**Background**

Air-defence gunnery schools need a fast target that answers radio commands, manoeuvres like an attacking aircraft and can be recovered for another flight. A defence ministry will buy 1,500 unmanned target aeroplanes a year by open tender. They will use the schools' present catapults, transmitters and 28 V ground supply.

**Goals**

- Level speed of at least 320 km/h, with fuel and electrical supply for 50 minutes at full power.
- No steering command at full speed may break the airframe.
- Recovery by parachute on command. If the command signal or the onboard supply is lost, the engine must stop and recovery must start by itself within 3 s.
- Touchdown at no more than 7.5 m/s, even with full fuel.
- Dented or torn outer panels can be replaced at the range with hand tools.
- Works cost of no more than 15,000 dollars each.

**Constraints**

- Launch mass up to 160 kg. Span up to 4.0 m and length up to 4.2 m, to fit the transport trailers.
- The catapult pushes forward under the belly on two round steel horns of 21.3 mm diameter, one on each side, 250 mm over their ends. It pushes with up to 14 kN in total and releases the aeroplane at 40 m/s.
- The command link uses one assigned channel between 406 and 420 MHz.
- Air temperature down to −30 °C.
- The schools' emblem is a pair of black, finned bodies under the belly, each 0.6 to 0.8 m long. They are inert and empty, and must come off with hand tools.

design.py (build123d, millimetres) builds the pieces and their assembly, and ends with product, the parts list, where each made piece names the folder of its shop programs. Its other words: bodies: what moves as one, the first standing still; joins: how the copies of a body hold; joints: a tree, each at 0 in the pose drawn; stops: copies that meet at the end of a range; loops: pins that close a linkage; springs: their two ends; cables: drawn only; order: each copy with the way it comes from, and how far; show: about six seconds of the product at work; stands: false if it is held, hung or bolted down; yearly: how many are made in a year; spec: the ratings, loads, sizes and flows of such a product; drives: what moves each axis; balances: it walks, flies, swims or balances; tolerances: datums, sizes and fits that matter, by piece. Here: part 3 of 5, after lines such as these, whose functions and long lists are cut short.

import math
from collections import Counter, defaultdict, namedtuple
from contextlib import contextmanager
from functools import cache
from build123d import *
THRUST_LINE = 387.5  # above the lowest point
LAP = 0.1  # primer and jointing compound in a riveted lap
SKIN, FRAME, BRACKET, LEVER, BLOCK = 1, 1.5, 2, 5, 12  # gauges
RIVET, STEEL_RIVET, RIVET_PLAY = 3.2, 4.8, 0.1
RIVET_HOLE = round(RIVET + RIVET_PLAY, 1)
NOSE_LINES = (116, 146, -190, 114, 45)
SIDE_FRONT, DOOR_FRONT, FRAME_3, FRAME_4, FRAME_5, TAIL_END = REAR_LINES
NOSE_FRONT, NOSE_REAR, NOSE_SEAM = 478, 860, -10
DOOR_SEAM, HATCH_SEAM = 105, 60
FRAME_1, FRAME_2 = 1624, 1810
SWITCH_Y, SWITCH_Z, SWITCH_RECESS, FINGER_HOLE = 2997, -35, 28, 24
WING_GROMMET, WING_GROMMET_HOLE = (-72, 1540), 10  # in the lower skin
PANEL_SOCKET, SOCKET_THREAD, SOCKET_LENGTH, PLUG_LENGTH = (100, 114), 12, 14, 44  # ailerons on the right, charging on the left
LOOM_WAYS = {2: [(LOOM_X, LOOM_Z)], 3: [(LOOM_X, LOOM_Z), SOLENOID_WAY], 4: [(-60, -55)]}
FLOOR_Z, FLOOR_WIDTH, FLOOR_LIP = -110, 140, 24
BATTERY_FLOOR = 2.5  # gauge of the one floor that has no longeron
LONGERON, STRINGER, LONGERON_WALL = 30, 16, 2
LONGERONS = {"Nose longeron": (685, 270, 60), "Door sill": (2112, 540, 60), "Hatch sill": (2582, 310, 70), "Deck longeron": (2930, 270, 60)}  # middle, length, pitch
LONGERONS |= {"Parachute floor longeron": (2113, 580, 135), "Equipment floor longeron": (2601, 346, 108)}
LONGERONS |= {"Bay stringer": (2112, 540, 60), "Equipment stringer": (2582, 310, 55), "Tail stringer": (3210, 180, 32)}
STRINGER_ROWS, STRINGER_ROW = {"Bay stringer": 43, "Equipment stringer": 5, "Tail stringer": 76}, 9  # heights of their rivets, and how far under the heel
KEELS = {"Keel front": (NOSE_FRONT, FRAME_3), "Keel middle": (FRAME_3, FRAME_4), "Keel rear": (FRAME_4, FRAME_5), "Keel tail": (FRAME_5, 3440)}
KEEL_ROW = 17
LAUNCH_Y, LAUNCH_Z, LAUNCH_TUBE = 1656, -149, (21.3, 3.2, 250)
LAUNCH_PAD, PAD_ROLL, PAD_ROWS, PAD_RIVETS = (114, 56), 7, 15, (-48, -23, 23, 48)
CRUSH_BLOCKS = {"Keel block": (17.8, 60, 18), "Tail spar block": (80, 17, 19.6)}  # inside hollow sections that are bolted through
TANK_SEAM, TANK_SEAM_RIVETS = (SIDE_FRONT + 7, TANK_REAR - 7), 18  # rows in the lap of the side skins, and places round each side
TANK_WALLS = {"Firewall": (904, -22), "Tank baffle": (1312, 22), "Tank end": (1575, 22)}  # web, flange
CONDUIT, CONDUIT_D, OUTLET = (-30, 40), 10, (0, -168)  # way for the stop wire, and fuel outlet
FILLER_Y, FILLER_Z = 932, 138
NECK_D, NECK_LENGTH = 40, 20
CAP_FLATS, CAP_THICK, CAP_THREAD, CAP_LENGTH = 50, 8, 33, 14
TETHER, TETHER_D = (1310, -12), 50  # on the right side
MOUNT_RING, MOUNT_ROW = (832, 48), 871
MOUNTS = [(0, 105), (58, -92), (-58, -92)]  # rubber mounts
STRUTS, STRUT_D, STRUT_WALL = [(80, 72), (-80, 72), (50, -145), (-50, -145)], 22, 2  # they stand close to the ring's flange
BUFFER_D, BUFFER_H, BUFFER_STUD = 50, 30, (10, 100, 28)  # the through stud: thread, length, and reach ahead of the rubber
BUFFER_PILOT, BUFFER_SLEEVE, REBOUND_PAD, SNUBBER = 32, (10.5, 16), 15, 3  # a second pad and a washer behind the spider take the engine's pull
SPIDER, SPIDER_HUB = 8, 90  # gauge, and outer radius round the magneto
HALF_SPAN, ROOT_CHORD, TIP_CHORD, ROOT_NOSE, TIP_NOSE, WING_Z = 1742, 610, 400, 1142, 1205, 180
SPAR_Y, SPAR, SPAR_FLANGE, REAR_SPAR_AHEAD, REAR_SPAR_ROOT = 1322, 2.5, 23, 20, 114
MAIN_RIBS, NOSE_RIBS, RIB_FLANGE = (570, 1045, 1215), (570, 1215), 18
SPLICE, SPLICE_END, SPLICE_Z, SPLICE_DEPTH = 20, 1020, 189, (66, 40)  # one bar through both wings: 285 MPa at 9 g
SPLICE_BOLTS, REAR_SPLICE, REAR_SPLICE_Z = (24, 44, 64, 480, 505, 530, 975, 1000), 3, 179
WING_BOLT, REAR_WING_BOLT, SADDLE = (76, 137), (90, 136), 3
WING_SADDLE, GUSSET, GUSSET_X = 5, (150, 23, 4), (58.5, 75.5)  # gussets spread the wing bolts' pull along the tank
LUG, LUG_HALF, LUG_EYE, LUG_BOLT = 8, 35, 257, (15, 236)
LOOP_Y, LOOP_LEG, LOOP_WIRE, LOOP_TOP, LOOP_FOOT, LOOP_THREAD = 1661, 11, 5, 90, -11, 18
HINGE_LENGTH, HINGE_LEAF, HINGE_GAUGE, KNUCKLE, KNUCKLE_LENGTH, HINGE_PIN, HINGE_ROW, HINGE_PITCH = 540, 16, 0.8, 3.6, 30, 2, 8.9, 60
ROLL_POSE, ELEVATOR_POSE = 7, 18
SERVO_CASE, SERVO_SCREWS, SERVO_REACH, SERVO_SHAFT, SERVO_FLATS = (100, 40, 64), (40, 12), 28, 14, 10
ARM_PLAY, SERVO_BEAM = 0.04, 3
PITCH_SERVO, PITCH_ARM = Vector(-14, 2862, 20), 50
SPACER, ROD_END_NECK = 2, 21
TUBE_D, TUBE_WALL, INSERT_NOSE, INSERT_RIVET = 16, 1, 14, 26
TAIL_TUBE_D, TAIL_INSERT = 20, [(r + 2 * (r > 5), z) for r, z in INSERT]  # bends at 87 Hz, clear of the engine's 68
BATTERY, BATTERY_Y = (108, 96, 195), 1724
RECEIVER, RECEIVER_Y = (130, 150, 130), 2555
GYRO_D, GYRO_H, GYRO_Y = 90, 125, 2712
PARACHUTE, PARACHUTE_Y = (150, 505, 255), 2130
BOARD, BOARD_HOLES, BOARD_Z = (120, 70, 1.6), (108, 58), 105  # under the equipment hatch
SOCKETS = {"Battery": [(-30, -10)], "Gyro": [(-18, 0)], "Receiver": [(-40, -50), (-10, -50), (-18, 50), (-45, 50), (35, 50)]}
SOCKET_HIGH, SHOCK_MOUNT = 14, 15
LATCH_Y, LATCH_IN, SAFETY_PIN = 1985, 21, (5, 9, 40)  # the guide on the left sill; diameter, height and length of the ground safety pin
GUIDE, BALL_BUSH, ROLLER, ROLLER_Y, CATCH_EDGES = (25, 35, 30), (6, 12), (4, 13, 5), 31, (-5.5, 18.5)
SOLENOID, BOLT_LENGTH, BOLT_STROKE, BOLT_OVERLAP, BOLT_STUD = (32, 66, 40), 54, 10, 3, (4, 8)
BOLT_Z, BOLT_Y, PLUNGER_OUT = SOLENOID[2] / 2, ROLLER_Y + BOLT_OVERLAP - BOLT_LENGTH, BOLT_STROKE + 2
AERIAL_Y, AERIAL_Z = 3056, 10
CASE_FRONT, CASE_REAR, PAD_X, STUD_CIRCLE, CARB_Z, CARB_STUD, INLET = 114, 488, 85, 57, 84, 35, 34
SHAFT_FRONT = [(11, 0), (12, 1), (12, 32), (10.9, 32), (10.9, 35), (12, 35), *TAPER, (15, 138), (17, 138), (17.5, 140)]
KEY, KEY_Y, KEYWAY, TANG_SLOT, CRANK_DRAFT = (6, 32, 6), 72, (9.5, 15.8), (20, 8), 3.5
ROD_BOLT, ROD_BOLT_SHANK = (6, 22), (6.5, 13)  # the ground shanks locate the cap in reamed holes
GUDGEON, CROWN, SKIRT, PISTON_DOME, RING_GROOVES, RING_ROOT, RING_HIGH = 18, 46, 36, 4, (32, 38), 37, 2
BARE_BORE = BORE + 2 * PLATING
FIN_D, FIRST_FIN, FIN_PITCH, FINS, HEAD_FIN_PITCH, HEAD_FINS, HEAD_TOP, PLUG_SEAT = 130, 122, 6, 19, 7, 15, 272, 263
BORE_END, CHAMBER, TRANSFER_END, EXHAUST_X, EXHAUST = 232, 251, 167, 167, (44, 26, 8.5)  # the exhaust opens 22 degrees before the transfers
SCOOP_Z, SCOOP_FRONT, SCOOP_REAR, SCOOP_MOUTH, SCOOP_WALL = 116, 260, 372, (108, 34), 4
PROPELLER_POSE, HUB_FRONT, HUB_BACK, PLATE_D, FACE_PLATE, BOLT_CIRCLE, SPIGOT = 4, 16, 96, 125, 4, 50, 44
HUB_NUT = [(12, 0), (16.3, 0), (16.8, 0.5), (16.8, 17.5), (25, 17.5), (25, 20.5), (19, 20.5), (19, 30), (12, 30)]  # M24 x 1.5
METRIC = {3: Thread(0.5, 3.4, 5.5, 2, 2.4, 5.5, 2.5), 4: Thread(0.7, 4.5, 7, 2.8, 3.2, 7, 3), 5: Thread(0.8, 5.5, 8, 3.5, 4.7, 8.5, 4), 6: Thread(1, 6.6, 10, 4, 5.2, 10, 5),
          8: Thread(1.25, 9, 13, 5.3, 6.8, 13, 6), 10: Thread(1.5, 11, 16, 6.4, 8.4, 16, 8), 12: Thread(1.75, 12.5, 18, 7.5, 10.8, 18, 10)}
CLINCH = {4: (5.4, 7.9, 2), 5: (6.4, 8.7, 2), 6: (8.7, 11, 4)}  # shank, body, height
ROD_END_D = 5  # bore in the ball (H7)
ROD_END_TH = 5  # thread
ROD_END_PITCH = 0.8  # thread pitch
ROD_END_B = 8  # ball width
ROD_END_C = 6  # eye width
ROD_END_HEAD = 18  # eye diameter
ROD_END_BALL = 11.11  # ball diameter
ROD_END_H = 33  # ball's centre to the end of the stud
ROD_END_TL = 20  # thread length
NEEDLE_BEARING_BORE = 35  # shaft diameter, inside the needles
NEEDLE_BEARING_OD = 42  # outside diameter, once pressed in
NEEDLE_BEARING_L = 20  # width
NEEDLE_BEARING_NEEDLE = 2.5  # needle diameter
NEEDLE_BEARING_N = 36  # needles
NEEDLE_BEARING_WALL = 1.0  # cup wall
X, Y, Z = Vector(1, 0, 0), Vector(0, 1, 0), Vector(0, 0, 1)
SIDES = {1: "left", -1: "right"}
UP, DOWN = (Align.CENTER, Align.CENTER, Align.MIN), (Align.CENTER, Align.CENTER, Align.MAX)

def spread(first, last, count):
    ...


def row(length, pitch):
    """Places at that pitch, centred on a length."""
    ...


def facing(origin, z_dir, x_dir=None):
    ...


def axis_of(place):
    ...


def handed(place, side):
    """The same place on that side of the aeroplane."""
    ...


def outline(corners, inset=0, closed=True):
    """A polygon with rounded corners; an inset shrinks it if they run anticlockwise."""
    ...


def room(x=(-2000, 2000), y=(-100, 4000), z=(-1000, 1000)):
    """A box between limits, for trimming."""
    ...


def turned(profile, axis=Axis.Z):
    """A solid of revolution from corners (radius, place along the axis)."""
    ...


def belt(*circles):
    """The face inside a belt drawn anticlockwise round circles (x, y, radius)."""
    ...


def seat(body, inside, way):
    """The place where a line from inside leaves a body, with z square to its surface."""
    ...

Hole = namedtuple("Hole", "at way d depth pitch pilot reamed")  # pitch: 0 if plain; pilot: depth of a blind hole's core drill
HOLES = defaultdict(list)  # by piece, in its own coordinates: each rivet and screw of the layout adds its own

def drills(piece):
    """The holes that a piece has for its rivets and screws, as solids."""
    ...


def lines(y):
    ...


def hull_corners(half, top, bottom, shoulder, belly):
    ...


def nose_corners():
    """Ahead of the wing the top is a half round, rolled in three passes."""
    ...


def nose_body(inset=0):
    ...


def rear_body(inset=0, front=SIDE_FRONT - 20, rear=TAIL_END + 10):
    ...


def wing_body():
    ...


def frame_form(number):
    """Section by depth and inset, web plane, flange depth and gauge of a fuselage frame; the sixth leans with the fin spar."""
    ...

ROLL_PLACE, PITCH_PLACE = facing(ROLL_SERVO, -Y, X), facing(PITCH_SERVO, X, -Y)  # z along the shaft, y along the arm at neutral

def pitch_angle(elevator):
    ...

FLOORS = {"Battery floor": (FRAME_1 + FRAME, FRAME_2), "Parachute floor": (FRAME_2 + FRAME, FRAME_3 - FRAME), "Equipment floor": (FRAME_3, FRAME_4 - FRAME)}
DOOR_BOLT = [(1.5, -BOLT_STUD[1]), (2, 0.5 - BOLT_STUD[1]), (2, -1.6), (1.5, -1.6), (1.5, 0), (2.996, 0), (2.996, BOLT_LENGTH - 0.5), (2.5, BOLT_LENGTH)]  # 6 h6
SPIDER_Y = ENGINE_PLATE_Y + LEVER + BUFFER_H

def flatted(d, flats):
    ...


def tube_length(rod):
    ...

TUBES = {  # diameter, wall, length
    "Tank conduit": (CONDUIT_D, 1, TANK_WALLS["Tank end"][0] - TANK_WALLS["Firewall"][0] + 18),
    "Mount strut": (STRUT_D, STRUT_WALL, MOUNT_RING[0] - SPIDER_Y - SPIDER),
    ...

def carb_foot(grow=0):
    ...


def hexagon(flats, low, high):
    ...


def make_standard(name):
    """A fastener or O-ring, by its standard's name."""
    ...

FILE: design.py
def make_blind_rivet(grip, d=RIVET):
    tail, head = [(0, -3.2), (1.7, -3.2), (2.3, -1), (2.3, -0.1), (RIVET / 2, 0)], [(RIVET / 2, 0), (3.35, 0), (3.2, 0.55), (1.8, 1.3), (0, 1.3)]
    with BuildPart() as rivet:
        add(turned([(r * d / RIVET, z * d / RIVET - down) for down, end in ((grip, tail), (0, head)) for r, z in end]))
    return rivet.part


def make_ring(bore, outside, width):
    """Bearing rings, seals, spacers and the like."""
    with BuildPart() as ring:
        Cylinder(outside / 2, width, align=UP)
        Cylinder(bore / 2, width, align=UP, mode=Mode.SUBTRACT)
    return ring.part


def make_split_ring(bore, outside, width, gap):
    with BuildPart() as ring:
        add(make_ring(bore, outside, width))
        add(room((0, outside), (-gap / 2, gap / 2)), mode=Mode.SUBTRACT)
    return ring.part


def make_piston_ring():
    """Its ends are notched round a peg, which keeps the gap away from the ports."""
    with BuildPart() as ring:
        add(make_split_ring(2 * RING_ROOT + 0.6, BARE_BORE - 0.04, RING_HIGH - 0.06, 0.4))
        add(room((0, RING_ROOT + 2.3), (-0.95, 0.95)), mode=Mode.SUBTRACT)
    return ring.part


def make_half_cage(bore, outside, width, relief):
    """Its ends are relieved over the shaft's fillets."""
    with BuildPart() as cage:
        add(Pos(0, 0, -width / 2) * make_ring(bore + 0.04, outside, width))
        chamfer(cage.edges().filter_by(GeomType.CIRCLE).group_by(SortBy.RADIUS)[0], relief)
        split(bisect_by=Plane.YZ.offset(0.05))
    return cage.part


def make_hub_key():
    with BuildPart() as key:
        with BuildSketch():
            SlotOverall(KEY[1], KEY[0], rotation=90)
        extrude(amount=KEY[2])
    return key.part


def make_rod_bolt():
    (d, length), (shank, fitted) = ROD_BOLT, ROD_BOLT_SHANK
    with BuildPart() as bolt:
        add(make_standard(f"ISO4762 M{d}x{length}"))
        Cylinder(shank / 2 - 0.002, fitted, align=DOWN)
    return bolt.part


def make_spark_plug():
    with BuildPart() as plug:
        add(turned([(0, -12), (7, -12), (7, 0), (10, 0), (10, 12), (8, 12), (8, 38), (7, 38), (7, 48), (0, 48)]))
        add(hexagon(20.8, 10, 19))
    return plug.part


def make_plug_elbow():
    with BuildPart() as elbow:
        add(hexagon(19, 0, 13))
        with BuildLine(Plane.YZ) as bend:
            Line((0, 12), (0, 18))
            CenterArc((14, 18), 14, 180, -90)
            Line((14, 32), (24, 32))
        with BuildSketch(Plane.XY.offset(12)):
            Circle(6.5)
        sweep(path=bend.wire())
        add(facing((0, 17, 32), Y) * hexagon(16, 0, 9))
        Cylinder(7, 10, align=UP, mode=Mode.SUBTRACT)
    return elbow.part


BOWL = (-66, 32)
FUEL_INLET = facing((BOWL[0], BOWL[1] + 24, 28), Y)


def make_carburettor():
    high = SCOOP_Z - CARB_Z
    with BuildPart() as carburettor:
        extrude(carb_foot(), amount=6)
        Cylinder(23, high, align=UP)
        extrude(Pos(0, 0, high - 5) * belt((0, 30, 6), (0, 0, 24), (0, -30, 6), (0, 0, 24)), amount=5)
        extrude(Pos(0, 0, 12) * belt((-10, 16, 6), (*BOWL, 7)), amount=12)
        with Locations(BOWL):
            add(turned([(0, 0), (15, 0, 4), (15, 44), (17, 44), (17, 50), (6, 54), (6, 64), (0, 64)]))
        with Locations(FUEL_INLET):
            Cylinder(8, 24, align=DOWN)
        Cylinder(INLET / 2, high, align=UP, mode=Mode.SUBTRACT)
        add(drills("Carburettor"), mode=Mode.SUBTRACT)
    return carburettor.part


TOWERS = (95, 120)  # the lead outlets, along the magneto


def make_magneto():
    """Along z from its flange; y is down."""
    with BuildPart() as magneto:
        extrude(belt((46, 0, 9), (0, 0, 34), (-46, 0, 9), (0, 0, 34)), amount=8)
        Cylinder(19.97, 4, align=DOWN)
        Cylinder(33, 50, align=UP)
        with BuildSketch(Plane.XY.offset(50)):
            RectangleRounded(68, 92, 18)
        extrude(amount=90)
        with Locations(*(facing((x, -40, z), -Y) for x in (-16, 16) for z in TOWERS)):
            Cylinder(8, 16, align=UP)
        with Locations((0, 0, 140)):  # earthing terminal
            Cylinder(4, 8, align=UP)
        Cylinder(8.05, 80, mode=Mode.SUBTRACT)
        add(drills("Magneto"), mode=Mode.SUBTRACT)
    return magneto.part


def make_magneto_rotor():
    with BuildPart() as rotor:
        add(turned([(0, -5.5), (8, -5.5), (8, 39.9), (0, 39.9)]))
        Box(7.9, 13, 11.5, align=DOWN)
    return rotor.part


def make_buffer(d, high, thread, stud):
    with BuildPart() as buffer:
        Cylinder(d / 2, high, align=UP)
        with Locations((0, 0, high / 2)):
            Cylinder(thread / 2, high + 2 * stud)
    return buffer.part


def make_engine_mount():
    """A pad with a pilot for the spider's hole, bonded round a steel sleeve that the stud is tightened on."""
    with BuildPart() as mount:
        for d, high in ((BUFFER_D, BUFFER_H), (BUFFER_PILOT, -SPIDER), (BUFFER_SLEEVE[1], -SPIDER - REBOUND_PAD)):
            with BuildSketch():
                Circle(d / 2)
                Circle(BUFFER_SLEEVE[0] / 2, mode=Mode.SUBTRACT)
            extrude(amount=high)
    return mount.part


HOSE_END = 62


def make_hose_fitting():
    with BuildPart() as fitting:
        add(turned([(0, -8), (5, -8), (5, 0), (4, 0), (4, 40), (7.5, 40), (7.5, HOSE_END), (0, HOSE_END)]))
        add(hexagon(14, 0, 8))
        Cylinder(3, 130, mode=Mode.SUBTRACT)
    return fitting.part


COUPLING_END = 112


def make_fuel_coupling():
    """Its sleeve stands ahead of the mount ring, where a hand reaches it."""
    with BuildPart() as coupling:
        add(turned([(0, -8), (5, -8), (5, 0), (6, 0), (6, 66), (9, 66), (9, 90), (7.5, 90), (7.5, COUPLING_END), (0, COUPLING_END)]))
        add(hexagon(14, 0, 8))
        Cylinder(3, 3 * COUPLING_END, mode=Mode.SUBTRACT)
    return coupling.part


def make_vent_valve():
    with BuildPart() as valve:
        Cylinder(3, 6, align=DOWN)
        add(hexagon(10, 0, 14))
        Cylinder(1, 40, mode=Mode.SUBTRACT)
    return valve.part


def make_hinge_leaf(moving):
    """A leaf of a piano hinge along x; its back lies on z = KNUCKLE / 2, and the fixed one holds the pin."""
    way = 1 if moving else -1
    with BuildPart() as leaf:
        with BuildSketch(Plane.YZ):
            Circle(KNUCKLE / 2)
            with Locations((way * HINGE_LEAF / 2, (KNUCKLE - HINGE_GAUGE) / 2)):
                Rectangle(HINGE_LEAF, HINGE_GAUGE)
        extrude(amount=HINGE_LENGTH / 2, both=True)
        with Locations(*((x, way * 0.15, 0) for x in row(HINGE_LENGTH, KNUCKLE_LENGTH)[moving::2])):
            Box(KNUCKLE_LENGTH + 0.2, KNUCKLE + 0.4, KNUCKLE + 1, mode=Mode.SUBTRACT)
        with Locations(*((x, way * HINGE_ROW, 0) for x in row(HINGE_LENGTH, HINGE_PITCH))):
            Cylinder(RIVET_HOLE / 2, 10, mode=Mode.SUBTRACT)
        with Locations(Rot(0, 90, 0)):
            Cylinder(HINGE_PIN / 2 + 0.03 * moving, HINGE_LENGTH, mode=Mode.SUBTRACT if moving else Mode.ADD)
    return leaf.part


def make_rod_end_body():
    with BuildPart() as body:
        with Locations(Location((0, 0, 0), (90, 0, 0))):
            Cylinder(ROD_END_HEAD / 2, ROD_END_C)
        fillet(body.edges().filter_by(GeomType.CIRCLE), ROD_END_C * 0.15)
        with BuildSketch(Plane.XZ):  # half of the neck and stud, turned about z
            with BuildLine():
                Polyline((0, -ROD_END_BALL / 4 - ROD_END_HEAD / 4), (ROD_END_TH * 0.58, -ROD_END_BALL / 4 - ROD_END_HEAD / 4), (ROD_END_TH * 0.56, -ROD_END_HEAD / 2 - ROD_END_PITCH), (ROD_END_TH / 2, ROD_END_TL - ROD_END_H), (ROD_END_TH / 2, ROD_END_PITCH - ROD_END_H), (ROD_END_TH / 2 - ROD_END_PITCH * 0.7, -ROD_END_H), (0, -ROD_END_H), close=True)
            make_face()
        revolve(axis=Axis.Z)
        with Locations(Location((0, ROD_END_C / 2, 0), (90, 0, 0)), Location((0, -ROD_END_C / 2, 0), (90, 0, 0))):
            Cylinder(ROD_END_BALL * 0.35 + ROD_END_HEAD * 0.15, ROD_END_C * 0.1, mode=Mode.SUBTRACT)  # the race lies a little below the eye's faces
        Sphere(ROD_END_BALL / 2 + 0.03, mode=Mode.SUBTRACT)
    return body.part


def make_rod_end_ball():
    with BuildPart() as ball:
        Sphere(ROD_END_BALL / 2)
        Box(ROD_END_BALL, ROD_END_B, ROD_END_BALL, mode=Mode.INTERSECT)
        with Locations(Location((0, 0, 0), (90, 0, 0))):
            Cylinder(ROD_END_D / 2, ROD_END_B, mode=Mode.SUBTRACT)
    return ball.part


def make_needle_bearing_cup():
    with BuildPart() as cup:
        Cylinder(NEEDLE_BEARING_OD / 2, NEEDLE_BEARING_L)
        fillet(cup.edges().filter_by(GeomType.CIRCLE), 0.8 * NEEDLE_BEARING_WALL)  # drawn and rolled over
        Cylinder(NEEDLE_BEARING_OD / 2 - NEEDLE_BEARING_WALL, NEEDLE_BEARING_L - 2 * NEEDLE_BEARING_WALL, mode=Mode.SUBTRACT)
        Cylinder(NEEDLE_BEARING_BORE / 2 + 0.2 * NEEDLE_BEARING_NEEDLE, NEEDLE_BEARING_L, mode=Mode.SUBTRACT)  # the lips keep the cage in
    return Pos(0, 0, NEEDLE_BEARING_L / 2) * cup.part


def make_needle_bearing_needles():
    middle, room = (NEEDLE_BEARING_BORE + NEEDLE_BEARING_NEEDLE) / 2, NEEDLE_BEARING_L - 2 * NEEDLE_BEARING_WALL
    with BuildPart() as needles:
        Cylinder(middle + 0.25 * NEEDLE_BEARING_NEEDLE, room - 0.2)  # the cage
        Cylinder(middle - 0.2 * NEEDLE_BEARING_NEEDLE, room, mode=Mode.SUBTRACT)
        with PolarLocations(middle, NEEDLE_BEARING_N):
            Cylinder(NEEDLE_BEARING_NEEDLE / 2 - 0.01, room - 0.4 * NEEDLE_BEARING_NEEDLE - 0.6)
    return Pos(0, 0, NEEDLE_BEARING_L / 2) * needles.part


def make_servo_case():
    with BuildPart() as case:
        with BuildSketch():
            RectangleRounded(*SERVO_CASE[:2], 5)
        extrude(amount=-SERVO_CASE[2])
        with Locations(facing((-SERVO_CASE[0] / 2, 0, -40), -X)):  # socket
            Cylinder(8, 14, align=UP)
        Cylinder(SERVO_SHAFT / 2 + 0.03, 20, align=DOWN, mode=Mode.SUBTRACT)
        add(drills("Servo case"), mode=Mode.SUBTRACT)
    return case.part


def make_servo_output():
    with BuildPart() as shaft:
        add(turned([(0, -19.9), (SERVO_SHAFT / 2, -19.9), (SERVO_SHAFT / 2, SERVO_REACH - LEVER / 2), (0, SERVO_REACH - LEVER / 2)]))
        extrude(flatted(SERVO_SHAFT, SERVO_FLATS), amount=SERVO_REACH + LEVER / 2 - 0.3)
        add(drills("Servo output"), mode=Mode.SUBTRACT)
    return shaft.part


def make_case(name, size, foot):
    """A sealed metal case on a base plate, with sockets in its lid."""
    with BuildPart() as case:
        with BuildSketch():
            RectangleRounded(*foot, 6)
        extrude(amount=3)
        with BuildSketch():
            RectangleRounded(*size[:2], 8) if len(size) == 3 else Circle(size[0] / 2)
        extrude(amount=size[-1])
        fillet(case.edges().group_by(Axis.Z)[-1], 5)
        with Locations(*((x, y, size[-1]) for x, y in SOCKETS[name])):
            Cylinder(10, SOCKET_HIGH, align=UP)
        add(drills(name), mode=Mode.SUBTRACT)
    return case.part


def make_parachute():
    with BuildPart() as pack:
        Box(*PARACHUTE, align=UP)
        fillet(pack.edges(), 25)
    return pack.part


def make_solenoid():
    """Along z, behind the end of its plunger."""
    with BuildPart() as solenoid:
        with Locations((0, 0, -PLUNGER_OUT)):
            Box(SOLENOID[0], SOLENOID[2], SOLENOID[1], align=DOWN)
        Cylinder(3.55, PLUNGER_OUT + 20, align=DOWN, mode=Mode.SUBTRACT)
        with Locations((0, 0, -PLUNGER_OUT - 20)):
            Cylinder(7.05, 30 + BOLT_STROKE, align=DOWN, mode=Mode.SUBTRACT)
        add(drills("Door solenoid"), mode=Mode.SUBTRACT)
    return solenoid.part


def make_plunger():
    """Drawn switched on."""
    with BuildPart() as plunger:
        Cylinder(3.5, PLUNGER_OUT + 20, align=DOWN)
        with Locations((0, 0, -PLUNGER_OUT - 20)):
            Cylinder(7, 30, align=DOWN)
        add(drills("Solenoid plunger"), mode=Mode.SUBTRACT)
    return plunger.part


def make_safety_pin():
    radius, length = SAFETY_PIN[0] / 2 - 0.03, SAFETY_PIN[2]
    with BuildPart() as pin:
        add(turned([(0, -length), (radius - 0.8, -length), (radius, 1.5 - length), (radius, 0), (5, 0), (4, 7), (7, 9), (7, 13, 2), (0, 13)]))
    return pin.part


def make_grommet(hole, sheet):
    with BuildPart() as grommet:
        bore, lip = hole - 4, hole * 7 / 12
        add(turned([(bore / 2, -2), (lip, -2), (lip, 0), (hole / 2, 0), (hole / 2, sheet), (lip, sheet), (lip, sheet + 2), (bore / 2, sheet + 2)]))
    return grommet.part


def make_cable_bush():
    bore, body, lip = 3, WING_GROMMET_HOLE / 2 - 0.1, WING_GROMMET_HOLE / 2 + 2
    with BuildPart() as bush:
        add(turned([(bore, -4), (body - 0.5, -4), (body, -3), (body, 0), (lip, 0), (lip, 2), (bore, 2)]))
    return bush.part


def make_tube_plug():
    rim, shank = LAUNCH_TUBE[0] / 2, LAUNCH_TUBE[0] / 2 - LAUNCH_TUBE[1] + 0.03
    with BuildPart() as plug:
        add(turned([(0, -12), (shank - 1, -12), (shank, -10), (shank, 0), (rim, 0), (rim, 3, 2), (0, 3)]))
    return plug.part


def make_panel_socket():
    with BuildPart() as socket:
        add(turned([(0, -SOCKET_LENGTH), (SOCKET_THREAD / 2, -SOCKET_LENGTH), (SOCKET_THREAD / 2, 0), (8, 0), (8, 2), (SOCKET_THREAD / 2, 2), (SOCKET_THREAD / 2, 11), (0, 11)]))
    return socket.part


def make_plug(length):
    """A plug or a cap, screwed onto a panel socket."""
    with BuildPart() as plug:
        add(turned([(0, 12), (SOCKET_THREAD / 2, 12), (SOCKET_THREAD / 2, 2), (7.5, 2), (7.5, 14), (6, 15), (5, length, 1), (0, length)]))
    return plug.part


def make_aerial():
    """An inverted F on a base, with its loading coil at the top and a lead-through behind."""
    with BuildPart() as aerial:
        with BuildSketch():
            SlotOverall(70, 11, rotation=90)
        extrude(amount=3)
        with Locations((0, -10, 0), (0, 0, 0)):
            Cylinder(1.5, 22, align=UP)
        with Locations(facing((0, -12, 22), Y)):
            add(turned([(0, 0), (3, 0), (3, 64), (6, 64), (6, 80, 3), (0, 80)]))
        Cylinder(3, 8, align=DOWN)
        add(drills("Aerial"), mode=Mode.SUBTRACT)
    return aerial.part


def make_master_switch():
    with BuildPart() as switch:
        Box(26, 14, 16, align=DOWN)
        Box(14, 6, 22, align=DOWN)
        add(turned([(0, 0), (6, 0), (6, 10), (2, 10), (3, 27, 2), (0, 27)]))
    return switch.part


# ---------------------------------------------------------------- Materials

OLIVE, PRIMER, RED, BLACK, ZINC = "#696e68 paint", "#8f9a4e paint", "#a82838 paint", "#16181d paint", "zinc steel"
SHEET, EXTRUSION, STEEL, PLATE = "aluminium 6061-T6", "aluminium 6061-T6", "steel DC01", "mild steel S235"
FORMING_SHEET, STRONG_PLATE = "aluminium 6061-T4", "structural steel S355"  # T4 for tight folds and flanges
PIECES, GAUGES = {}, {}


def made(material, finish, gauge, *names):
    for name in names:
        for each in (f"{name[:-2]} {side}" for side in SIDES.values()) if name.endswith("*") else [name]:
            PIECES[each] = {"folder": each.lower().replace(" ", "_").replace("-", "_"), "material": material, "finish": finish}
            GAUGES[each] = gauge


def bought(name, sold_as, material, finish, grams, **more):
    PIECES[name] = {"bought": sold_as, "material": material, "finish": finish, "grams": grams, **more}


def threaded(name, male, d, pitch, start, end):
    PIECES[name].setdefault("threads", []).append({"male": male, "d": d, "pitch": pitch, "from": list(start), "to": list(end)})


RIBS = [("Main", x) for x in MAIN_RIBS] + [("Nose", x) for x in NOSE_RIBS] + [("Tip", HALF_SPAN - RIB_FLANGE)]
made(SHEET, OLIVE, SKIN, "Nose fairing", "Chin skin", "Side skin *", "Tail cone *", "Battery cover", "Parachute door", "Equipment hatch", "Rear deck")
made(SHEET, OLIVE, SKIN, "Wing skin *", "Servo cover", "Bellcrank panel *", "Aileron top", "Tailplane skin", "Elevator top", "Fin skin")
made(FORMING_SHEET, OLIVE, SKIN, "Tail post", "Switch bracket", "Rear spar *", "Tip rib *", "Centre strap", "Aileron bottom", "Tailplane spar", "Elevator bottom")
made(FORMING_SHEET, PRIMER, SKIN, "Junction cover", *(f"{kind} rib {x} *" for kind, x in RIBS[:-1]))
made(FORMING_SHEET, OLIVE, FRAME, "Frame 1")  # aged to T6 once it is pressed
made(FORMING_SHEET, PRIMER, FRAME, *(f"Frame {number}" for number in range(2, 7)), "Parachute floor", "Equipment floor", "Tail shelf", "Fin spar", "Fin shoe", "Spring bracket")
made(FORMING_SHEET, PRIMER, BATTERY_FLOOR, "Battery floor")
made(SHEET, PRIMER, SPAR, "Main spar *")
made(FORMING_SHEET, PRIMER, SERVO_BEAM, "Pitch servo bracket")
made(EXTRUSION, PRIMER, LONGERON_WALL, *LONGERONS, "Tail main spar")
made(EXTRUSION, PRIMER, 0, "Root rib", "Bolt guide")
made(EXTRUSION, "aluminium", 0, *CRUSH_BLOCKS)
made("aluminium 6063-T6", OLIVE, 2, *KEELS)
made(EXTRUSION, OLIVE, BLOCK, "Flap rib", "Tail rib", "Tail tip rib", "Tail centre rib", "Fin cap")
made(EXTRUSION, "aluminium", TUBE_WALL, "Wing pushrod", "Tail pushrod", "Rod insert", "Tail rod insert", "Aileron link")
made(PLATE, ZINC, 0, "Clamp sleeve")
made(EXTRUSION, "#a9a79a paint", 0, "Scoop post")
made(SHEET, "aluminium", BRACKET, "Lead clamp", "Clamp bar")
made(SHEET, "aluminium", SKIN, "Data plate")
made(EXTRUSION, OLIVE, 0, "Filler cap", "Horn rib")
made("foam", "white foam", 0, *(f"Float {number}" for number in (1, 2, 3)))
made(STEEL, OLIVE, SKIN, "Tank shell", *TANK_WALLS)
made(PLATE, OLIVE, SADDLE, "Filler neck", "Outlet boss", "Tank conduit")
made(PLATE, "steel", TUBE_WALL, "Fuel pick-up")
made(STRONG_PLATE, OLIVE, WING_SADDLE, "Wing saddle")
made(STRONG_PLATE, OLIVE, LEVER, "Tether lug")
made(STRONG_PLATE, OLIVE, BRACKET, "Saddle gusset", "Tether plate")
made(STRONG_PLATE, OLIVE, SADDLE, "Launch pad", "Launch tube")
made(STRONG_PLATE, RED, SADDLE, "Mount ring", "Mount brace")
made(STRONG_PLATE, RED, SPIDER, "Mount spider")
made(PLATE, RED, STRUT_WALL, "Mount strut")
made(PLATE, "#7c1f2b paint", FACE_PLATE, "Face plate")
made(STRONG_PLATE, "#33352f paint", LEVER, "Engine plate")
made(PLATE, "#33352f paint", 0, "Loop", "Launch sleeve")
made("alloy steel 42CrMo4", "#33352f paint", LUG, "Lifting lug")
made("aluminium 7075-T6", OLIVE, SPLICE, "Spar splice")
made(PLATE, OLIVE, REAR_SPLICE, "Rear splice")
made(STRONG_PLATE, ZINC, LEVER, "Bellcrank", "Roll arm", "Pitch arm")
made(STEEL, ZINC, FRAME, "Door catch")
made(STRONG_PLATE, ZINC, BRACKET, "Bellcrank bracket", "Roll servo bracket")
made(STRONG_PLATE, "#33352f paint", BRACKET, "Aileron horn *", "Elevator horn")
made("phosphor bronze", "bronze", 0, "Bellcrank bush")
made("spring steel", "blackened steel", 0, "Door spring")
PIECES["Door spring"]["flexible"] = True
made("aluminium A356", RED, 0, "Crankcase", "Rear cover")
made("aluminium A356", "aluminium", 0, "Piston")
made(EXTRUSION, "aluminium", 0, "Carrier upper", "Carrier lower")
made("aluminium A380", "#3c3e45 paint", 0, "Cylinder")
made("aluminium A380", "#a9a79a paint", 0, "Intake scoop")
made("case-hardening steel 16MnCr5", "steel", 0, "Crankshaft", "Connecting rod", "Rod cap", "Door bolt")
made("steel C45", "blackened steel", 0, "Propeller hub", "Seal collar")
made("steel C45", ZINC, 0, "Hub nut")
made("maple", "#e39a35 paint", 0, "Propeller")  # glued from five layers, under amber lacquer
made(STEEL, BLACK, SKIN, "Ornament half")
made(STEEL, BLACK, FRAME, "Ornament fin")
made(PLATE, BLACK, SADDLE, "Ornament hanger", "Ornament tip", "Ornament bead")
made("FR4", "green", 0, "Junction board")

for ring, share in (("inner", 0.3), ("outer", 0.7)):
    bought(f"Thrust bearing {ring}", "deep groove ball bearing 6006, 30 x 55 x 13", "bearing steel", "steel", 116 * share)
    PIECES[f"Rear bearing {ring}"] = {"bought": "BEARING 6205"}
    PIECES[f"Latch roller {ring}"] = {"bought": "BEARING 624"}
for part, grams in (("cup", 24), ("needles", 20)):
    bought(f"Nose bearing {part}", "drawn cup needle bearing HK3520, 35 x 42 x 20", "bearing steel", "steel", grams)
for part, grams in (("fixed", 82), ("moving", 69)):
    bought(f"Hinge {part} leaf", "piano hinge 32 x 0.8, 540 long, steel, holes every 60", "zinc steel", OLIVE, grams)
    GAUGES[f"Hinge {part} leaf"] = HINGE_GAUGE
for name, grams in (("Servo case", 1090), ("Servo output", 50)):
    bought(name, "rotary servo actuator 28 V 40 W, 15 N m, 600:1 worm and spur gears, with potentiometer and limit switches", "steel", "dark grey paint", grams)
for name, grams in (("Magneto", 2325), ("Magneto rotor", 75)):
    bought(name, "shielded magneto, four outlets, twin spark, with earthing terminal", "steel", "#33352f paint", grams)
for name, grams in (("Door solenoid", 480), ("Solenoid plunger", 45)):
    bought(name, "push solenoid 28 V 11 W, continuous duty, 12 N over a stroke of 10, with a return spring of 8 N", "zinc steel", ZINC, grams)
for name, grams in (("Rod end", 9.2), ("Rod end ball", 3.8)):
    bought(name, "rod end M5, male, right-hand, bore 5, 4.2 kN", "zinc steel", ZINC, grams)
bought("Small end bearing", "needle roller cage 18 x 24 x 16", "bearing steel", "steel", 18)
bought("Big end cage", "half of a split needle roller cage 26 x 31 x 16", "bearing steel", "steel", 10)
bought("Centre bearing half", "half of a split roller bearing 35 x 41 x 76, with race and sealing lands", "bearing steel", "steel", 80)
bought("Front seal", "shaft seal 40 x 55 x 7, low-temperature FKM rated for -30 C", "rubber FKM", "black rubber", 16)
bought("Rear seal", "shaft seal 25 x 40 x 7, low-temperature FKM rated for -30 C", "rubber FKM", "black rubber", 10)
bought("Circlip", "internal circlip DIN 472 55 x 2", "spring steel", "blackened steel", 9, flexible=True)
bought("Piston ring", "pegged two-stroke piston ring 81 x 2, springy, cast iron", "cast iron", "steel", 11, flexible=True)
bought("Spring pin", "slotted spring pin ISO 8752 1.5 x 6", "spring steel", "blackened steel", 0.06, flexible=True)
bought("Piston pin", "hardened and ground piston pin 18 x 72", "bearing steel", "steel", 80)
bought("Pin clip", "internal circlip DIN 472 18 x 1", "spring steel", "blackened steel", 0.7, flexible=True)
bought("Hub key", "parallel key DIN 6885 A 6 x 6 x 32", "steel C45", "steel", 9)
bought("Nut pin", "slotted spring pin ISO 8752 4 x 36", "spring steel", "blackened steel", 2, flexible=True)
bought("Rod bolt", "fitted connecting rod bolt M6 x 22, 12.9, hexagon socket, ground shank 6.5 h5", "alloy steel 42CrMo4", "blackened steel", 8)
bought("Spark plug", "shielded spark plug M14 x 1.25", "steel", "steel", 75)
bought("Plug elbow", "shielded ignition lead elbow M14 x 1", "steel", "steel", 45)
bought("Carburettor", "downdraught carburettor, 34 bore, with fuel pump and regulator", "aluminium", "#a9a79a paint", 700)
bought("Engine mount", "centre-bonded rubber mount 50 x 30, pilot 32 x 8, with a steel sleeve 16 x 10.5 x 53, 50 Shore A", "rubber NR", "black rubber", 115)
bought("Rebound pad", "rebound pad 50 x 16 x 15 of a centre-bonded rubber mount, 50 Shore A", "rubber NR", "black rubber", 30)
bought("Snubbing washer", "snubbing washer 10.5 x 50 x 3, hardened", "zinc steel", ZINC, 44)
bought("Shock mount", "rubber buffer mount 20 x 15 M6, two studs 18 mm", "rubber NR", "black rubber", 20)
bought("Hose fitting", "hose end M10 x 1 with a ferrule crimped on 8 mm fuel hose", "brass", "brass", 32)
for d in (8, 10):
    bought(f"Sealing ring M{d}", f"flat sealing ring DIN 7603 {d} x {d + 4} x 1, copper, for M{d}", "copper", "copper", 0.6)
bought("Filler seal", "flat sealing ring DIN 7603 33 x 39 x 2, aluminium, for M33", "aluminium", "aluminium", 2)
bought("Wide washer", "washer ISO 7093, 5.3 x 15 x 1.2", "zinc steel", ZINC, 1.4)
bought("Wing socket", "circular connector M12 x 1, panel socket, A-coded, 5 poles, 60 V 4 A", "brass", "steel", 12)
bought("Wing plug", "circular connector M12 x 1, straight cable plug, A-coded, 5 poles, 60 V 4 A", "brass", "black plastic", 18)
bought("Charging socket", "circular connector M12 x 1, panel socket, T-coded, 60 V 12 A", "brass", "steel", 12)
bought("Socket cap", "sealing cap M12 x 1 for a circular connector", "brass", "black plastic", 5)
bought("Socket nut", "ring nut M12 x 1", "brass", "brass", 2)
bought("Ball bush", "linear ball bush LM6L, 6 x 12 x 35, without seals", "bearing steel", "steel", 16)
bought("Safety pin", "ball detent pin 5 x 40, with knob", "stainless steel", "#33352f paint", 14)
bought("Fuel coupling", "self-sealing fuel coupling M10 x 1 with gauze strainer, for 8 mm hose", "brass", "brass", 95)
bought("Vent valve", "tank vent check valve M6, seat of low-temperature FKM rated for -30 C: lets air in at 10 mbar, relieves at 0.2 bar", "brass", "brass", 9)
bought("Ball spacer", "spacer sleeve 5.1 x 7.5 x 2", "zinc steel", ZINC, 0.4)
bought("Roller spacer", "spacer sleeve 4.1 x 6 x 2", "zinc steel", ZINC, 0.2)
bought("Tube plug", "end plug for a tube of 21.3 x 3.2", "LDPE", "black plastic", 2)
bought("Battery", "nickel-cadmium battery 28 V 5 Ah, 22 cells, in a steel case", "steel", "dark grey paint", 4500)
bought("Receiver", "radio command receiver 28 V 20 W with two servo amplifiers, waterproof case", "aluminium", "grey paint", 2700)
bought("Gyro", "vertical gyro 28 V 15 W", "aluminium", "black paint", 1400)
bought("Parachute", "packed nylon parachute 10 m, reefed to 4 m2 for 3 s, with pilot chute and a 6 mm wire rope riser", "fabric", "#d9cfb4 fabric", 11000)
bought("Grommet", "rubber grommet 18 x 14 x 1.5", "rubber", "black rubber", 1)
bought("Wing grommet", "rubber sleeve grommet 10 x 6, with one flange", "rubber", "black rubber", 0.5)
bought("Aerial", "coil-loaded inverted-F aerial, 50 ohm, tuned to one channel between 406 and 420 MHz", "aluminium", "#33352f paint", 20)
bought("Master switch", "sealed aircraft toggle switch 28 V 15 A, bush M12 x 1", "steel", "steel", 30)
GAUGES["Aerial"] = 3

threaded("Hub nut", False, 24, 1.5, Z * 0, Z * HUB_NUT[-1][1])
threaded("Rod bolt", True, ROD_BOLT[0], 1, Z * -ROD_BOLT_SHANK[1], Z * -ROD_BOLT[1])
threaded("Crankshaft", True, 24, 1.5, Y * 0, Y * SHAFT_FRONT[2][1])
threaded("Spark plug", True, 14, 1.25, Z * 0, Z * -12)
threaded("Spark plug", True, 14, 1, Z * 38, Z * 48)
threaded("Plug elbow", False, 14, 1, Z * 0, Z * 10)
threaded("Cylinder", False, 14, 1.25, Z * PLUG_SEAT, Z * CHAMBER)
threaded("Hose fitting", True, 10, 1, Z * 0, Z * -8)
threaded("Outlet boss", False, 10, 1, Z * 8, Z * -4)
threaded("Filler neck", False, CAP_THREAD, 2, Z * NECK_LENGTH, Z * 0)
threaded("Filler cap", True, CAP_THREAD, 2, Z * -CAP_LENGTH, Z * -4)
threaded("Rod end", True, ROD_END_TH, ROD_END_PITCH, Z * -ROD_END_H, Z * (ROD_END_TL - ROD_END_H))
threaded("Master switch", True, 12, 1, Z * 0, Z * 10)
for name, mate in (("Wing socket", "Wing plug"), ("Charging socket", "Socket cap")):
    threaded(name, True, SOCKET_THREAD, 1, Z * 0, Z * -SOCKET_LENGTH)
    threaded(name, True, SOCKET_THREAD, 1, Z * 2, Z * 11)
    threaded(mate, False, SOCKET_THREAD, 1, Z * 2, Z * 12)
threaded("Socket nut", False, SOCKET_THREAD, 1, Z * 0, Z * 4)
threaded("Fuel coupling", True, 10, 1, Z * 0, Z * -8)
threaded("Vent valve", True, 6, 1, Z * 0, Z * -6)
threaded("Door bolt", True, BOLT_STUD[0], METRIC[BOLT_STUD[0]].pitch, Z * DOOR_BOLT[0][1], Z * DOOR_BOLT[2][1])
for foot, way in ((0, -1), (SHOCK_MOUNT, 1)):
    threaded("Shock mount", True, 6, METRIC[6].pitch, Z * foot, Z * (foot + way * 18))
for side in SIDES:
    threaded("Loop", True, 5, 0.8, (side * LOOP_LEG, 0, LOOP_FOOT), (side * LOOP_LEG, 0, LOOP_FOOT + LOOP_THREAD))

# ---------------------------------------------------------------- Layout: every copy, in the order of assembly

# Screws in tapped holes, studs, plugs and plain nuts go in with locking and sealing compound, and the machined faces
# under the cylinders and the carburettor get jointing compound
Copy = namedtuple("Copy", "piece place body")
COPIES, COUNTS, JOINS, JOINTS, LOOPS, BENCHES = {}, Counter(), [], [], [], [[]]
STANDARD = {"ISO4017": "Bolt", "ISO4762": "Cap screw", "ISO7045": "Pan screw", "TAPPING": "Tapping screw", "ROD": "Stud", "RIVET": "Solid rivet", "ISO4032": "Nut",
            "ISO4035": "Thin nut", "ISO10511": "Lock nut", "ISO7089": "Washer", "CLINCH": "Clinch nut", "STANDOFF": "Standoff", "ORING": "O ring", "ISO2338": "Dowel"}


def copy(piece, place=Location(), body="airframe"):
    kind, _, size = piece.partition(" ")
    if kind in STANDARD:
        PIECES[f"{STANDARD[kind]} {size}"], piece = {"bought": piece}, f"{STANDARD[kind]} {size}"
    COUNTS[piece] += 1
    name = f"{piece}-{COUNTS[piece]}"
    COPIES[name] = Copy(piece, place, body)
    return name


def step(names, way=None, travel=0, **how):
    BENCHES[-1].append({"put": names, **({"from": list(way), "travel": travel} if way else how)})


def put(piece, place=Location(), way=None, travel=60, body="airframe", join=None, **how):
    name = copy(piece, place, body)
    step([name], way, travel, **how)
    if join:
        JOINS.extend([name, other, join[0]] for other in join[1:])
    return name


@contextmanager
def group(name, way=None, travel=0, **how):
    """What is put inside is built aside, and then goes in as one."""
    BENCHES.append([])
    yield
    steps = BENCHES.pop()
    BENCHES[-1].append({"group": name, "steps": steps})
    step([f"@{name}"], way, travel, **how)


def put_along(piece, places, travel, body="airframe", beside=None):
    """Copies that each come in along their own z, from beside where room is short; those that come the same way share a step."""
    ways = defaultdict(list)
    names = [copy(piece, place, body) for place in places]
    for name, place in zip(names, places):
        ways[tuple(round(v, 3) + 0 for v in axis_of(place))].append(name)
    for way, together in ways.items():
        if beside:
            step(together, path=[list(Vector(way) * travel), *map(list, beside)])
        else:
            step(together, way, travel)
    return names


def hole(name, place, d, depth, pitch=0, pilot=0, reamed=False):
    """A hole into that copy, against the z of the place. All copies of the piece get it."""
    piece, own, _ = COPIES[name]
    local = own.inverse() * place
    at = tuple(local.position)
    if all(math.dist(other.at, at) > 0.05 for other in HOLES[piece]):
        HOLES[piece].append(Hole(at, -axis_of(local), d, depth, pitch, pilot, reamed))


def pierce(places, stack, d, lap=0):
    """Holes through a stack of copies, (copy, thickness) and gaps. Gives its thickness."""
    depth = 0
    for layer in stack:
        name, thick = layer if isinstance(layer, tuple) else (layer, GAUGES[COPIES[layer].piece]) if isinstance(layer, str) else (None, layer - lap)
        for place in places if name else []:
            hole(name, place * Pos(0, 0, -depth), d, thick + 0.6)
        depth += thick + lap
    return round(depth - lap, 2)


def rivets(places, *stack):
    grip = pierce(places, stack, RIVET_HOLE, LAP)
    bought(f"Rivet {grip}", f"aircraft blind rivet MS20600, 1/8 in, universal head, for a grip of {grip}", "aluminium", OLIVE, 0.3, set=True)
    put_along(f"Rivet {grip}", places, grip + 5, COPIES[stack[0]].body)


def steel_rivets(places, *stack):
    grip = pierce(places, stack, STEEL_RIVET + RIVET_PLAY, LAP)
    bought(f"Steel rivet {grip}", f"structural blind rivet {STEEL_RIVET}, steel, dome head, for a grip of {grip}", "zinc steel", OLIVE, 2, set=True)
    put_along(f"Steel rivet {grip}", places, grip + 7)


def screws(screw, places, *stack, into=None, through=0, nut=None, body="airframe", beside=None):
    """Screws through a stack into a tapped copy (through: the length of an open hole), or into nuts."""
    d, length = (float(number) for number in screw.split()[1].lstrip("M").split("x"))
    thread = METRIC[round(d)]
    grip = pierce(places, stack, thread.clear)
    for place in places if into else []:
        if screw.startswith("TAPPING"):
            pierce([place * Pos(0, 0, -grip)], into, RIVET_HOLE, LAP)
        else:
            depth = math.ceil(length - grip + 1.5 * thread.pitch)
            hole(into, place * Pos(0, 0, -grip), d, through or depth, thread.pitch, 0 if through else depth + math.ceil(2 * thread.pitch))
    put_along(screw, places, length + 2, body, beside)
    if nut:
        put_along(f"{nut} M{d:g}", [place * facing(Z * -grip, -Z) for place in places], length - grip + 0.2, body, beside)


def clinch(name, places, d, beside=None):
    """Clinch nuts on the far side of a sheet whose near face is at the places."""
    backs = [place * facing(Z * -pierce([place], [name], CLINCH[d][0]), -Z) for place in places]
    JOINS.extend([nut, name, "press"] for nut in put_along(f"CLINCH M{d}", backs, 6, COPIES[name].body, beside))


def shifted(places, z):
    return [place * Pos(0, 0, z) for place in places]


def sided(places, *sides):
    return [handed(place, side) for side in sides or SIDES for place in places]


def hull_seat(y, z, side=1):
    return handed(seat(nose_body() if y < SIDE_FRONT else rear_body(), (0, y, z), X), side)


def level_seat(y, z, side):
    """On the side of the fuselage, with x level and y up."""
    skin = hull_seat(y, z, side)
    return facing(skin.position, axis_of(skin), Z.cross(axis_of(skin)))


@cache
def girth(y, low, high, count):
    """Places evenly round the left side at a station, from one height to another; None is the keel or the crown."""
    edge = outline(nose_corners() if y < SIDE_FRONT else hull_corners(*lines(y))).outer_wire()
    points = sorted((point for point in edge.positions(spread(0, 1, 400)) if point.X > (KEEL_ROW + 22 if point.Y < 0 else 22)), key=lambda p: math.atan2(p.Y, p.X))
    points = [point for point in points if (low is None or point.Y >= low) and (high is None or point.Y <= high)]
    return [seat(nose_body() if y < SIDE_FRONT else rear_body(), Y * y, Vector(points[round(k)].X, 0, points[round(k)].Y)) for k in spread(0, len(points) - 1, count)]


@cache
def wing_seat(x, y, way=1):
    return seat(wing_body(), (x, y, WING_Z), Z * way)


def joint(name, kind, on, at, axis, **more):
    JOINTS.append({"name": name, "type": kind, "on": on, "moves": name, "at": spot(at), "axis": list(axis), **more})


def spot(point):
    return list(Vector(point) + Z * THRUST_LINE)


def hinge(place, angle, body, way):
    leaves = [copy("Hinge fixed leaf", place), copy("Hinge moving leaf", place * Rot(angle, 0, 0), body)]
    step(leaves, way, 30)
    return leaves


def hinge_row(place, way, z):
    return [place * facing((x, way * HINGE_ROW, abs(z)), Z * z) for x in row(HINGE_LENGTH, HINGE_PITCH)]


def beside_pad(places):
    """Those of a ring of rivets that the launch pad doesn't cover."""
    return [place for place in places if abs(place.position.Y - LAUNCH_Y) > LAUNCH_PAD[0] or abs(place.position.Z - LAUNCH_Z) > LAUNCH_PAD[1] / 2]


def hose_end(face, piece="Hose fitting"):
    put("Sealing ring M10", face, axis_of(face), 10)
    put(piece, face * Pos(0, 0, 1), axis_of(face), 20)


def lay_tank():
    with group("tank"):
        shell = put("Tank shell")
        put("Tank baffle", way=Y, travel=360, join=("weld", shell))  # spot welds; the ends are seam welded
        put("Filler neck", Pos(0, FILLER_Y, FILLER_Z), Z, join=("weld", shell))
        saddle = put("Wing saddle", way=Z, join=("weld", shell))
        JOINS.extend([nut, saddle, "weld"] for nut in put_along("ISO4032 M8", sided([facing((WING_BOLT[0], SPAR_Y + WING_SADDLE, WING_BOLT[1]), Y)]), 10))
        for x in (side * x for x in GUSSET_X for side in SIDES):
            foot = seat(nose_body(), (x, SPAR_Y + WING_SADDLE, 0), Z) * Pos(0, 0, -SKIN - LAP)
            put("Saddle gusset", facing(foot.position, axis_of(foot), Y), axis_of(foot), join=("weld", shell, saddle))
        tether = facing((SKIN + LAP - NOSE_LINES[0], *TETHER), -X, Z)
        doubler = put("Tether plate", tether, -X, join=("weld", shell))
        put("Tether lug", tether * Pos(0, 0, BRACKET), -X, join=("weld", doubler))
        firewall = put("Firewall", way=-Y, travel=90, join=("weld", shell))
        front = TANK_WALLS["Firewall"][0] - SKIN
        outlet = facing((OUTLET[0], front, OUTLET[1]), -Y)
        boss = put("Outlet boss", outlet, -Y, join=("weld", firewall))
        put("Fuel pick-up", way=Y, travel=740, join=("weld", boss))
        end = put("Tank end", way=Y, travel=90, join=("weld", shell))
        put("Tank conduit", facing((CONDUIT[0], front - 8, CONDUIT[1]), Y), Y, 780, join=("weld", firewall, end))
    hose_end(outlet * Pos(0, 0, 8), "Fuel coupling")
    put("Filler seal", Pos(0, FILLER_Y, FILLER_Z + NECK_LENGTH), Z)
    with group("filler cap", Z, 60):
        cap = Pos(0, FILLER_Y, FILLER_Z + NECK_LENGTH + 2)
        vent = cap * facing(Z * -CAP_LENGTH, -Z)
        hole(put("Filler cap", cap), vent, 6, 8, 1, 11)
        put("Vent valve", vent, -Z, 10)
    with group("engine bearer", -Y, 80):
        ring = put("Mount ring")
        struts = [put("Mount strut", facing((x, SPIDER_Y + SPIDER, z), Y), -Y, join=("weld", ring)) for x, z in STRUTS]
        spider = put("Mount spider", way=-Y, join=("weld", *struts))
        for k, side in enumerate(SIDES):
            high, low = (COPIES[strut].place.position for strut in struts[k::2])
            put("Mount brace", facing(low, Y.cross(high - low), Y), Y.cross(high - low).normalized() * side, 30, join=("weld", *struts[k::2]))
    steel_rivets(sided(shifted(girth(MOUNT_ROW, None, None, 11), -SKIN - LAP)), shell, ring)  # these carry the engine
    seats = [facing((x, SPIDER_Y, z), -Y) for x, z in MOUNTS]
    backs, (d, length, reach) = [place * facing(Z * -SPIDER, -Z) for place in seats], BUFFER_STUD
    pierce(seats, [spider], BUFFER_PILOT)
    for piece, z in (("Rebound pad", 0), ("Snubbing washer", REBOUND_PAD)):
        step([copy(piece, back) for back in shifted(backs, z)], Z, 60)
    put_along("Engine mount", seats, 30)
    put_along(f"ROD M{d}x{length}", shifted(seats, BUFFER_H + reach), length)
    put_along(f"ISO10511 M{d}", shifted(backs, REBOUND_PAD + SNUBBER), 17)


def lay_servo(name, place, turn, arm, bracket):
    """A servo behind its bracket, with its arm. The two flats of the shaft drive the arm."""
    way = axis_of(place)
    case, output = copy("Servo case", place), copy("Servo output", place * Rot(0, 0, turn), name)
    step([case, output], -way, 50)
    screws("ISO4762 M5x10", [place * Pos(i * SERVO_SCREWS[0], j * SERVO_SCREWS[1], GAUGES[COPIES[bracket].piece]) for i in SIDES for j in SIDES], bracket, into=case)
    hub = place * Rot(0, 0, turn) * Pos(0, 0, SERVO_REACH)
    put(arm, hub, way, 15, name)
    put("Wide washer", hub * Pos(0, 0, LEVER / 2), way, 10, name)
    screws("ISO4762 M5x10", [hub * Pos(0, 0, LEVER / 2 + 1.2)], 1.5, into=output, body=name)


BOARD_PLACE = facing((0, FRAME_3, BOARD_Z), Y, -X)
SOCKET_PLACES = {name: facing((side * PANEL_SOCKET[0], FRAME_1, PANEL_SOCKET[1]), -Y) for name, side in (("Wing socket", -1), ("Charging socket", 1))}
LOOP_PLACE = facing(Vector(0, LOOP_Y, lines(LOOP_Y)[1]), axis_of(seat(rear_body(), Y * LOOP_Y, Z)), X) * Pos(0, 0, -SKIN - LAP)
SWITCH_SEAT = level_seat(SWITCH_Y, SWITCH_Z, -1)
SWITCH_PLACE = SWITCH_SEAT * Pos(0, 0, -2 * SKIN - LAP - SWITCH_RECESS)


def lay_frames():
    """The five upright frames with their floors and all equipment."""
    first = put("Frame 1")
    clinch(first, [facing((side * REAR_WING_BOLT[0], FRAME_1, REAR_WING_BOLT[1]), -Y) for side in SIDES], 6)
    legs = [LOOP_PLACE * Pos(side * LOOP_LEG, 0, 0) for side in SIDES]
    pierce(legs, [first], 5.5)
    with group("loop", axis_of(LOOP_PLACE), 30):
        put("Loop", LOOP_PLACE)
        put_along("ISO4035 M5", [leg * facing(Z * 2.5, -Z) for leg in legs], 18)
    put_along("ISO10511 M5", [leg * facing(Z * -FRAME, -Z) for leg in legs], 12)
    for number, floor in enumerate(FLOORS, 2):
        put(floor, way=Y, travel=80)
        if f"{floor} longeron" in LONGERONS:
            middle, length, pitch = LONGERONS[f"{floor} longeron"]
            bearer = put(f"{floor} longeron", facing((-LONGERON / 2, middle, FLOOR_Z - FRAME - LAP), Z, Y), path=[[0, 0, -1], [0, length + 40, 0]])
            rivets([Pos(0, middle + y, FLOOR_Z) for y in row(length, pitch)], f"{floor}-1", bearer)
        put(f"Frame {number}", way=Y, travel=80)
    lips = lambda y: [facing((x, y, FLOOR_Z + 13), -Y) for x in (-52, 0, 52)]
    rivets(lips(FRAME_1), first, "Battery floor-1")
    rivets(lips(FRAME_2 - LAP - BATTERY_FLOOR), "Battery floor-1", "Frame 2-1", "Parachute floor-1")
    rivets(lips(FRAME_3 - LAP - 2 * FRAME), "Parachute floor-1", "Frame 3-1", "Equipment floor-1")
    rivets(lips(FRAME_4 - LAP - 2 * FRAME), "Equipment floor-1", "Frame 4-1")
    for number, ways in LOOM_WAYS.items():
        for x, z in ways:
            put("Grommet", Pos(x, 0, z) * frame_form(number)[1], Y, 15)

    posts = [BOARD_PLACE * Pos(i * BOARD_HOLES[0] / 2, j * BOARD_HOLES[1] / 2, 0) for i in SIDES for j in SIDES]
    pierce(posts, ["Frame 3-1"], 4.2)
    JOINS.extend([post, "Frame 3-1", "press"] for post in put_along("STANDOFF M3x8", shifted(posts, -FRAME), 12))
    put("Junction board", BOARD_PLACE * Pos(0, 0, 8 - FRAME), Y)
    screws("ISO7045 M3x6", shifted(posts, 8 - FRAME + BOARD[2]), beside=[Y * 25, Z * 150])
    feet = [BOARD_PLACE * Pos(side * (BOARD[0] / 2 + 18), 0, 0) for side in SIDES]
    clinch("Frame 3-1", feet, 4, beside=[-Y * 40])
    screws("ISO7045 M4x8", shifted(feet, SKIN), put("Junction cover", BOARD_PLACE, Y))

    for name, y, floor, (dx, dy) in (("Battery", BATTERY_Y, "Battery floor-1", (61, 30)), ("Gyro", GYRO_Y, "Equipment floor-1", (52, 25))):
        feet = [Pos(i * dx, y + j * dy, FLOOR_Z) for i in SIDES for j in SIDES]
        clinch(floor, feet, 5)
        screws("ISO4762 M5x10", shifted(feet, 3), (put(name, Pos(0, y, FLOOR_Z), path=[[0, 0, 3], [0, -20 * (name == "Gyro"), 3], [0, 0, 300]]), 3))
    feet = [Pos(i * 50, RECEIVER_Y + j * 88, FLOOR_Z) for i in SIDES for j in SIDES]
    pierce(feet, ["Equipment floor-1"], 6.6)
    put_along("Shock mount", feet, 25)
    put_along("ISO10511 M6", [foot * facing(Z * -FRAME, -Z) for foot in feet], 20)
    pierce(shifted(feet, SHOCK_MOUNT + 3), [(put("Receiver", Pos(0, RECEIVER_Y, FLOOR_Z + SHOCK_MOUNT), Z, 300), 3)], 6.6)
    put_along("ISO10511 M6", shifted(feet, SHOCK_MOUNT + 3), 20)

    bracket = put("Pitch servo bracket", way=Y)
    for frame, y, way in (("Frame 4-1", FRAME_4, 1), (put("Frame 5", way=Y, travel=80), FRAME_5 - FRAME, -1)):
        rivets([facing((PITCH_SERVO.X - 14, y + way * (LAP + SERVO_BEAM), PITCH_SERVO.Z + z), Y * way) for z in (-28, -8, 12)], bracket, frame)
    lay_servo("pitch servo", PITCH_PLACE, pitch_angle(ELEVATOR_POSE), "Pitch arm", bracket)


def lay_rod(name, a, b, bodies, tube, lift):
    """A rod between two balls. Its rod ends are screwed in to length and locked."""
    along = b.position - a.position
    length, middle = round(along.length), (a.position + b.position) / 2
    along = along.normalized()
    with group(name, path=[list(lift), list(along * (length + 60) if tube else lift)]):
        if tube:
            centre = put(tube, facing(middle - along * tube_length(length) / 2, along, along.cross(Z)), body=name)
        else:
            centre = put("Aileron link", facing(middle, along), body=name)
        for ball, body, inward in zip((a, b), bodies, (along, -along)):
            nose, socket = facing(middle - inward * (length / 2 - ROD_END_NECK), inward, along.cross(Z)), centre
            if tube:
                d = TUBES[tube][0]
                socket, pin = put("Tail rod insert" if d == TAIL_TUBE_D else "Rod insert", nose, -inward, 30, name), nose * facing((d / 2, 0, INSERT_RIVET), X)
                for part in (centre, socket):
                    hole(part, pin, RIVET_HOLE, d + 1)
                put(f"RIVET 3.2x{d}", pin, axis_of(pin), d + 9, name)
            hole(socket, nose * Rot(180, 0, 0), 5, 15, 0.8, 18)
            with group(f"{name} end at {body}", -inward, 25):
                step([copy("Rod end", facing(ball.position, -inward, axis_of(ball).cross(inward)), name), copy("Rod end ball", ball * Rot(90, 0, 0), body)])
                put("ISO4035 M5", nose * Pos(0, 0, -2.5), inward, 20, name)
    joint(name, "ball", bodies[0], a.position, along)
    LOOPS.append({"between": [name, bodies[1]], "type": "ball", "at": spot(b.position), "axis": list(axis_of(b))})


def longeron_place(name, side):
    tops = {"Nose longeron": NOSE_SEAM + LONGERON / 2, "Door sill": DOOR_SEAM - 1} | {stringer: z + STRINGER_ROW for stringer, z in STRINGER_ROWS.items()}
    top = tops.get(name, HATCH_SEAM + LONGERON / 2)
    return level_seat(LONGERONS[name][0], top, side) * Pos(0, 0, -SKIN - LAP)


def longeron_row(name, side, down):
    return [longeron_place(name, side) * Pos(x, -down, SKIN + LAP) for x in row(*LONGERONS[name][1:])]


LATCH_PLACE = longeron_place("Door sill", 1) * facing((LATCH_Y - LONGERONS["Door sill"][0], 0, -LATCH_IN), Y, Z)  # on the sill, under the guide
BOLT_PLACE = LATCH_PLACE * facing((0, BOLT_Y, BOLT_Z), Y, X)
SAFETY_PLACE = LATCH_PLACE * facing((LATCH_IN + LAP + SKIN, 0, SAFETY_PIN[1]), X)


def lay_stringer(name, side, skin):
    rivets(longeron_row(name, side, STRINGER_ROW), skin, put(name, longeron_place(name, side), X * -side))


def lay_latch(sill):
    """The bolt runs in a ball bush and holds a roller: 130 N from the door costs 3 N of the spring's 8."""
    guide, bush = put("Bolt guide", LATCH_PLACE * Pos(0, 0, GUIDE[2] / 2), Z, 40), LATCH_PLACE * facing((0, GUIDE[1] / 2, BOLT_Z), Y)
    under = lambda *ys: [LATCH_PLACE * facing((0, y, -LONGERON_WALL), -Z) for y in ys]
    screws("ISO7045 M4x8", under(-11, 11), sill, into=guide)
    hole(guide, bush, BALL_BUSH[1], GUIDE[1] + 1, reamed=True)
    pierce([SAFETY_PLACE], [LATCH_IN + LAP + SKIN - GUIDE[0] / 2, (guide, GUIDE[0])], SAFETY_PIN[0] + 0.1)
    put("Ball bush", bush * Pos(0, 0, -GUIDE[1]), axis_of(bush), 40, join=("glue", guide))  # retaining compound: a press fit would close up its balls
    with group("solenoid", -axis_of(bush), 60):
        solenoid, plunger = copy("Door solenoid", BOLT_PLACE), copy("Solenoid plunger", BOLT_PLACE, "door bolt")
        step([solenoid, plunger])
        hole(plunger, BOLT_PLACE, BOLT_STUD[0], BOLT_STUD[1] + 2, METRIC[BOLT_STUD[0]].pitch, BOLT_STUD[1] + 4)
        put("Door bolt", BOLT_PLACE, axis_of(bush), 12, "door bolt")
    middle = BOLT_Y - PLUNGER_OUT - SOLENOID[1] / 2
    screws("ISO7045 M4x8", under(middle - 24, middle + 24), sill, into=solenoid)


def lay_tail_cone(side):
    with group(f"{SIDES[side]} tail cone", X * side, 120):
        lay_stringer("Tail stringer", side, put(f"Tail cone {SIDES[side]}"))


def lay_side(side):
    """A side skin with its longerons; the left sill carries the door's solenoid."""
    with group(f"{SIDES[side]} side", X * side, 200):
        skin = put(f"Side skin {SIDES[side]}")
        for name in ("Hatch sill", "Deck longeron"):
            rivets(longeron_row(name, side, 23), skin, put(name, longeron_place(name, side), X * -side))
        with group(f"{SIDES[side]} sill", X * -side, 60):
            sill = put("Door sill", longeron_place("Door sill", side))
            if side > 0:
                lay_latch(sill)
        for name in ("Bay stringer", "Equipment stringer"):
            lay_stringer(name, side, skin)
        if side > 0:
            rivets(longeron_row("Door sill", side, HINGE_ROW - 1), skin, sill)
        else:
            with group("master switch", X, 40):  # sunk behind a finger hole
                bracket = put("Switch bracket", SWITCH_SEAT * facing(Z * (-SKIN - LAP), -Z, X))
                pierce(shifted([SWITCH_PLACE], SKIN), [bracket], 12.5)
                put("Master switch", SWITCH_PLACE, -axis_of(SWITCH_PLACE), 40)
                put_along("ISO4035 M12x1", shifted([SWITCH_PLACE], SKIN), 30)
            pierce([SWITCH_SEAT], [skin], FINGER_HOLE)
            rivets([SWITCH_SEAT * Pos(x, 0, 0) for x in (-36, 36)], skin, bracket)
        base = level_seat(AERIAL_Y, AERIAL_Z, side) * Pos(0, 0, LAP)
        pierce(shifted([base], -LAP), [skin], 7)
        rivets([base * Pos(0, y, 3) for y in (-28, 28)], put("Aerial", base, axis_of(base), 20), skin)
    rivets(sided([place for y in TANK_SEAM for place in beside_pad(girth(y, None, 28, TANK_SEAM_RIVETS))], side), skin, "Tank shell-1")  # this seam carries the whole rear fuselage
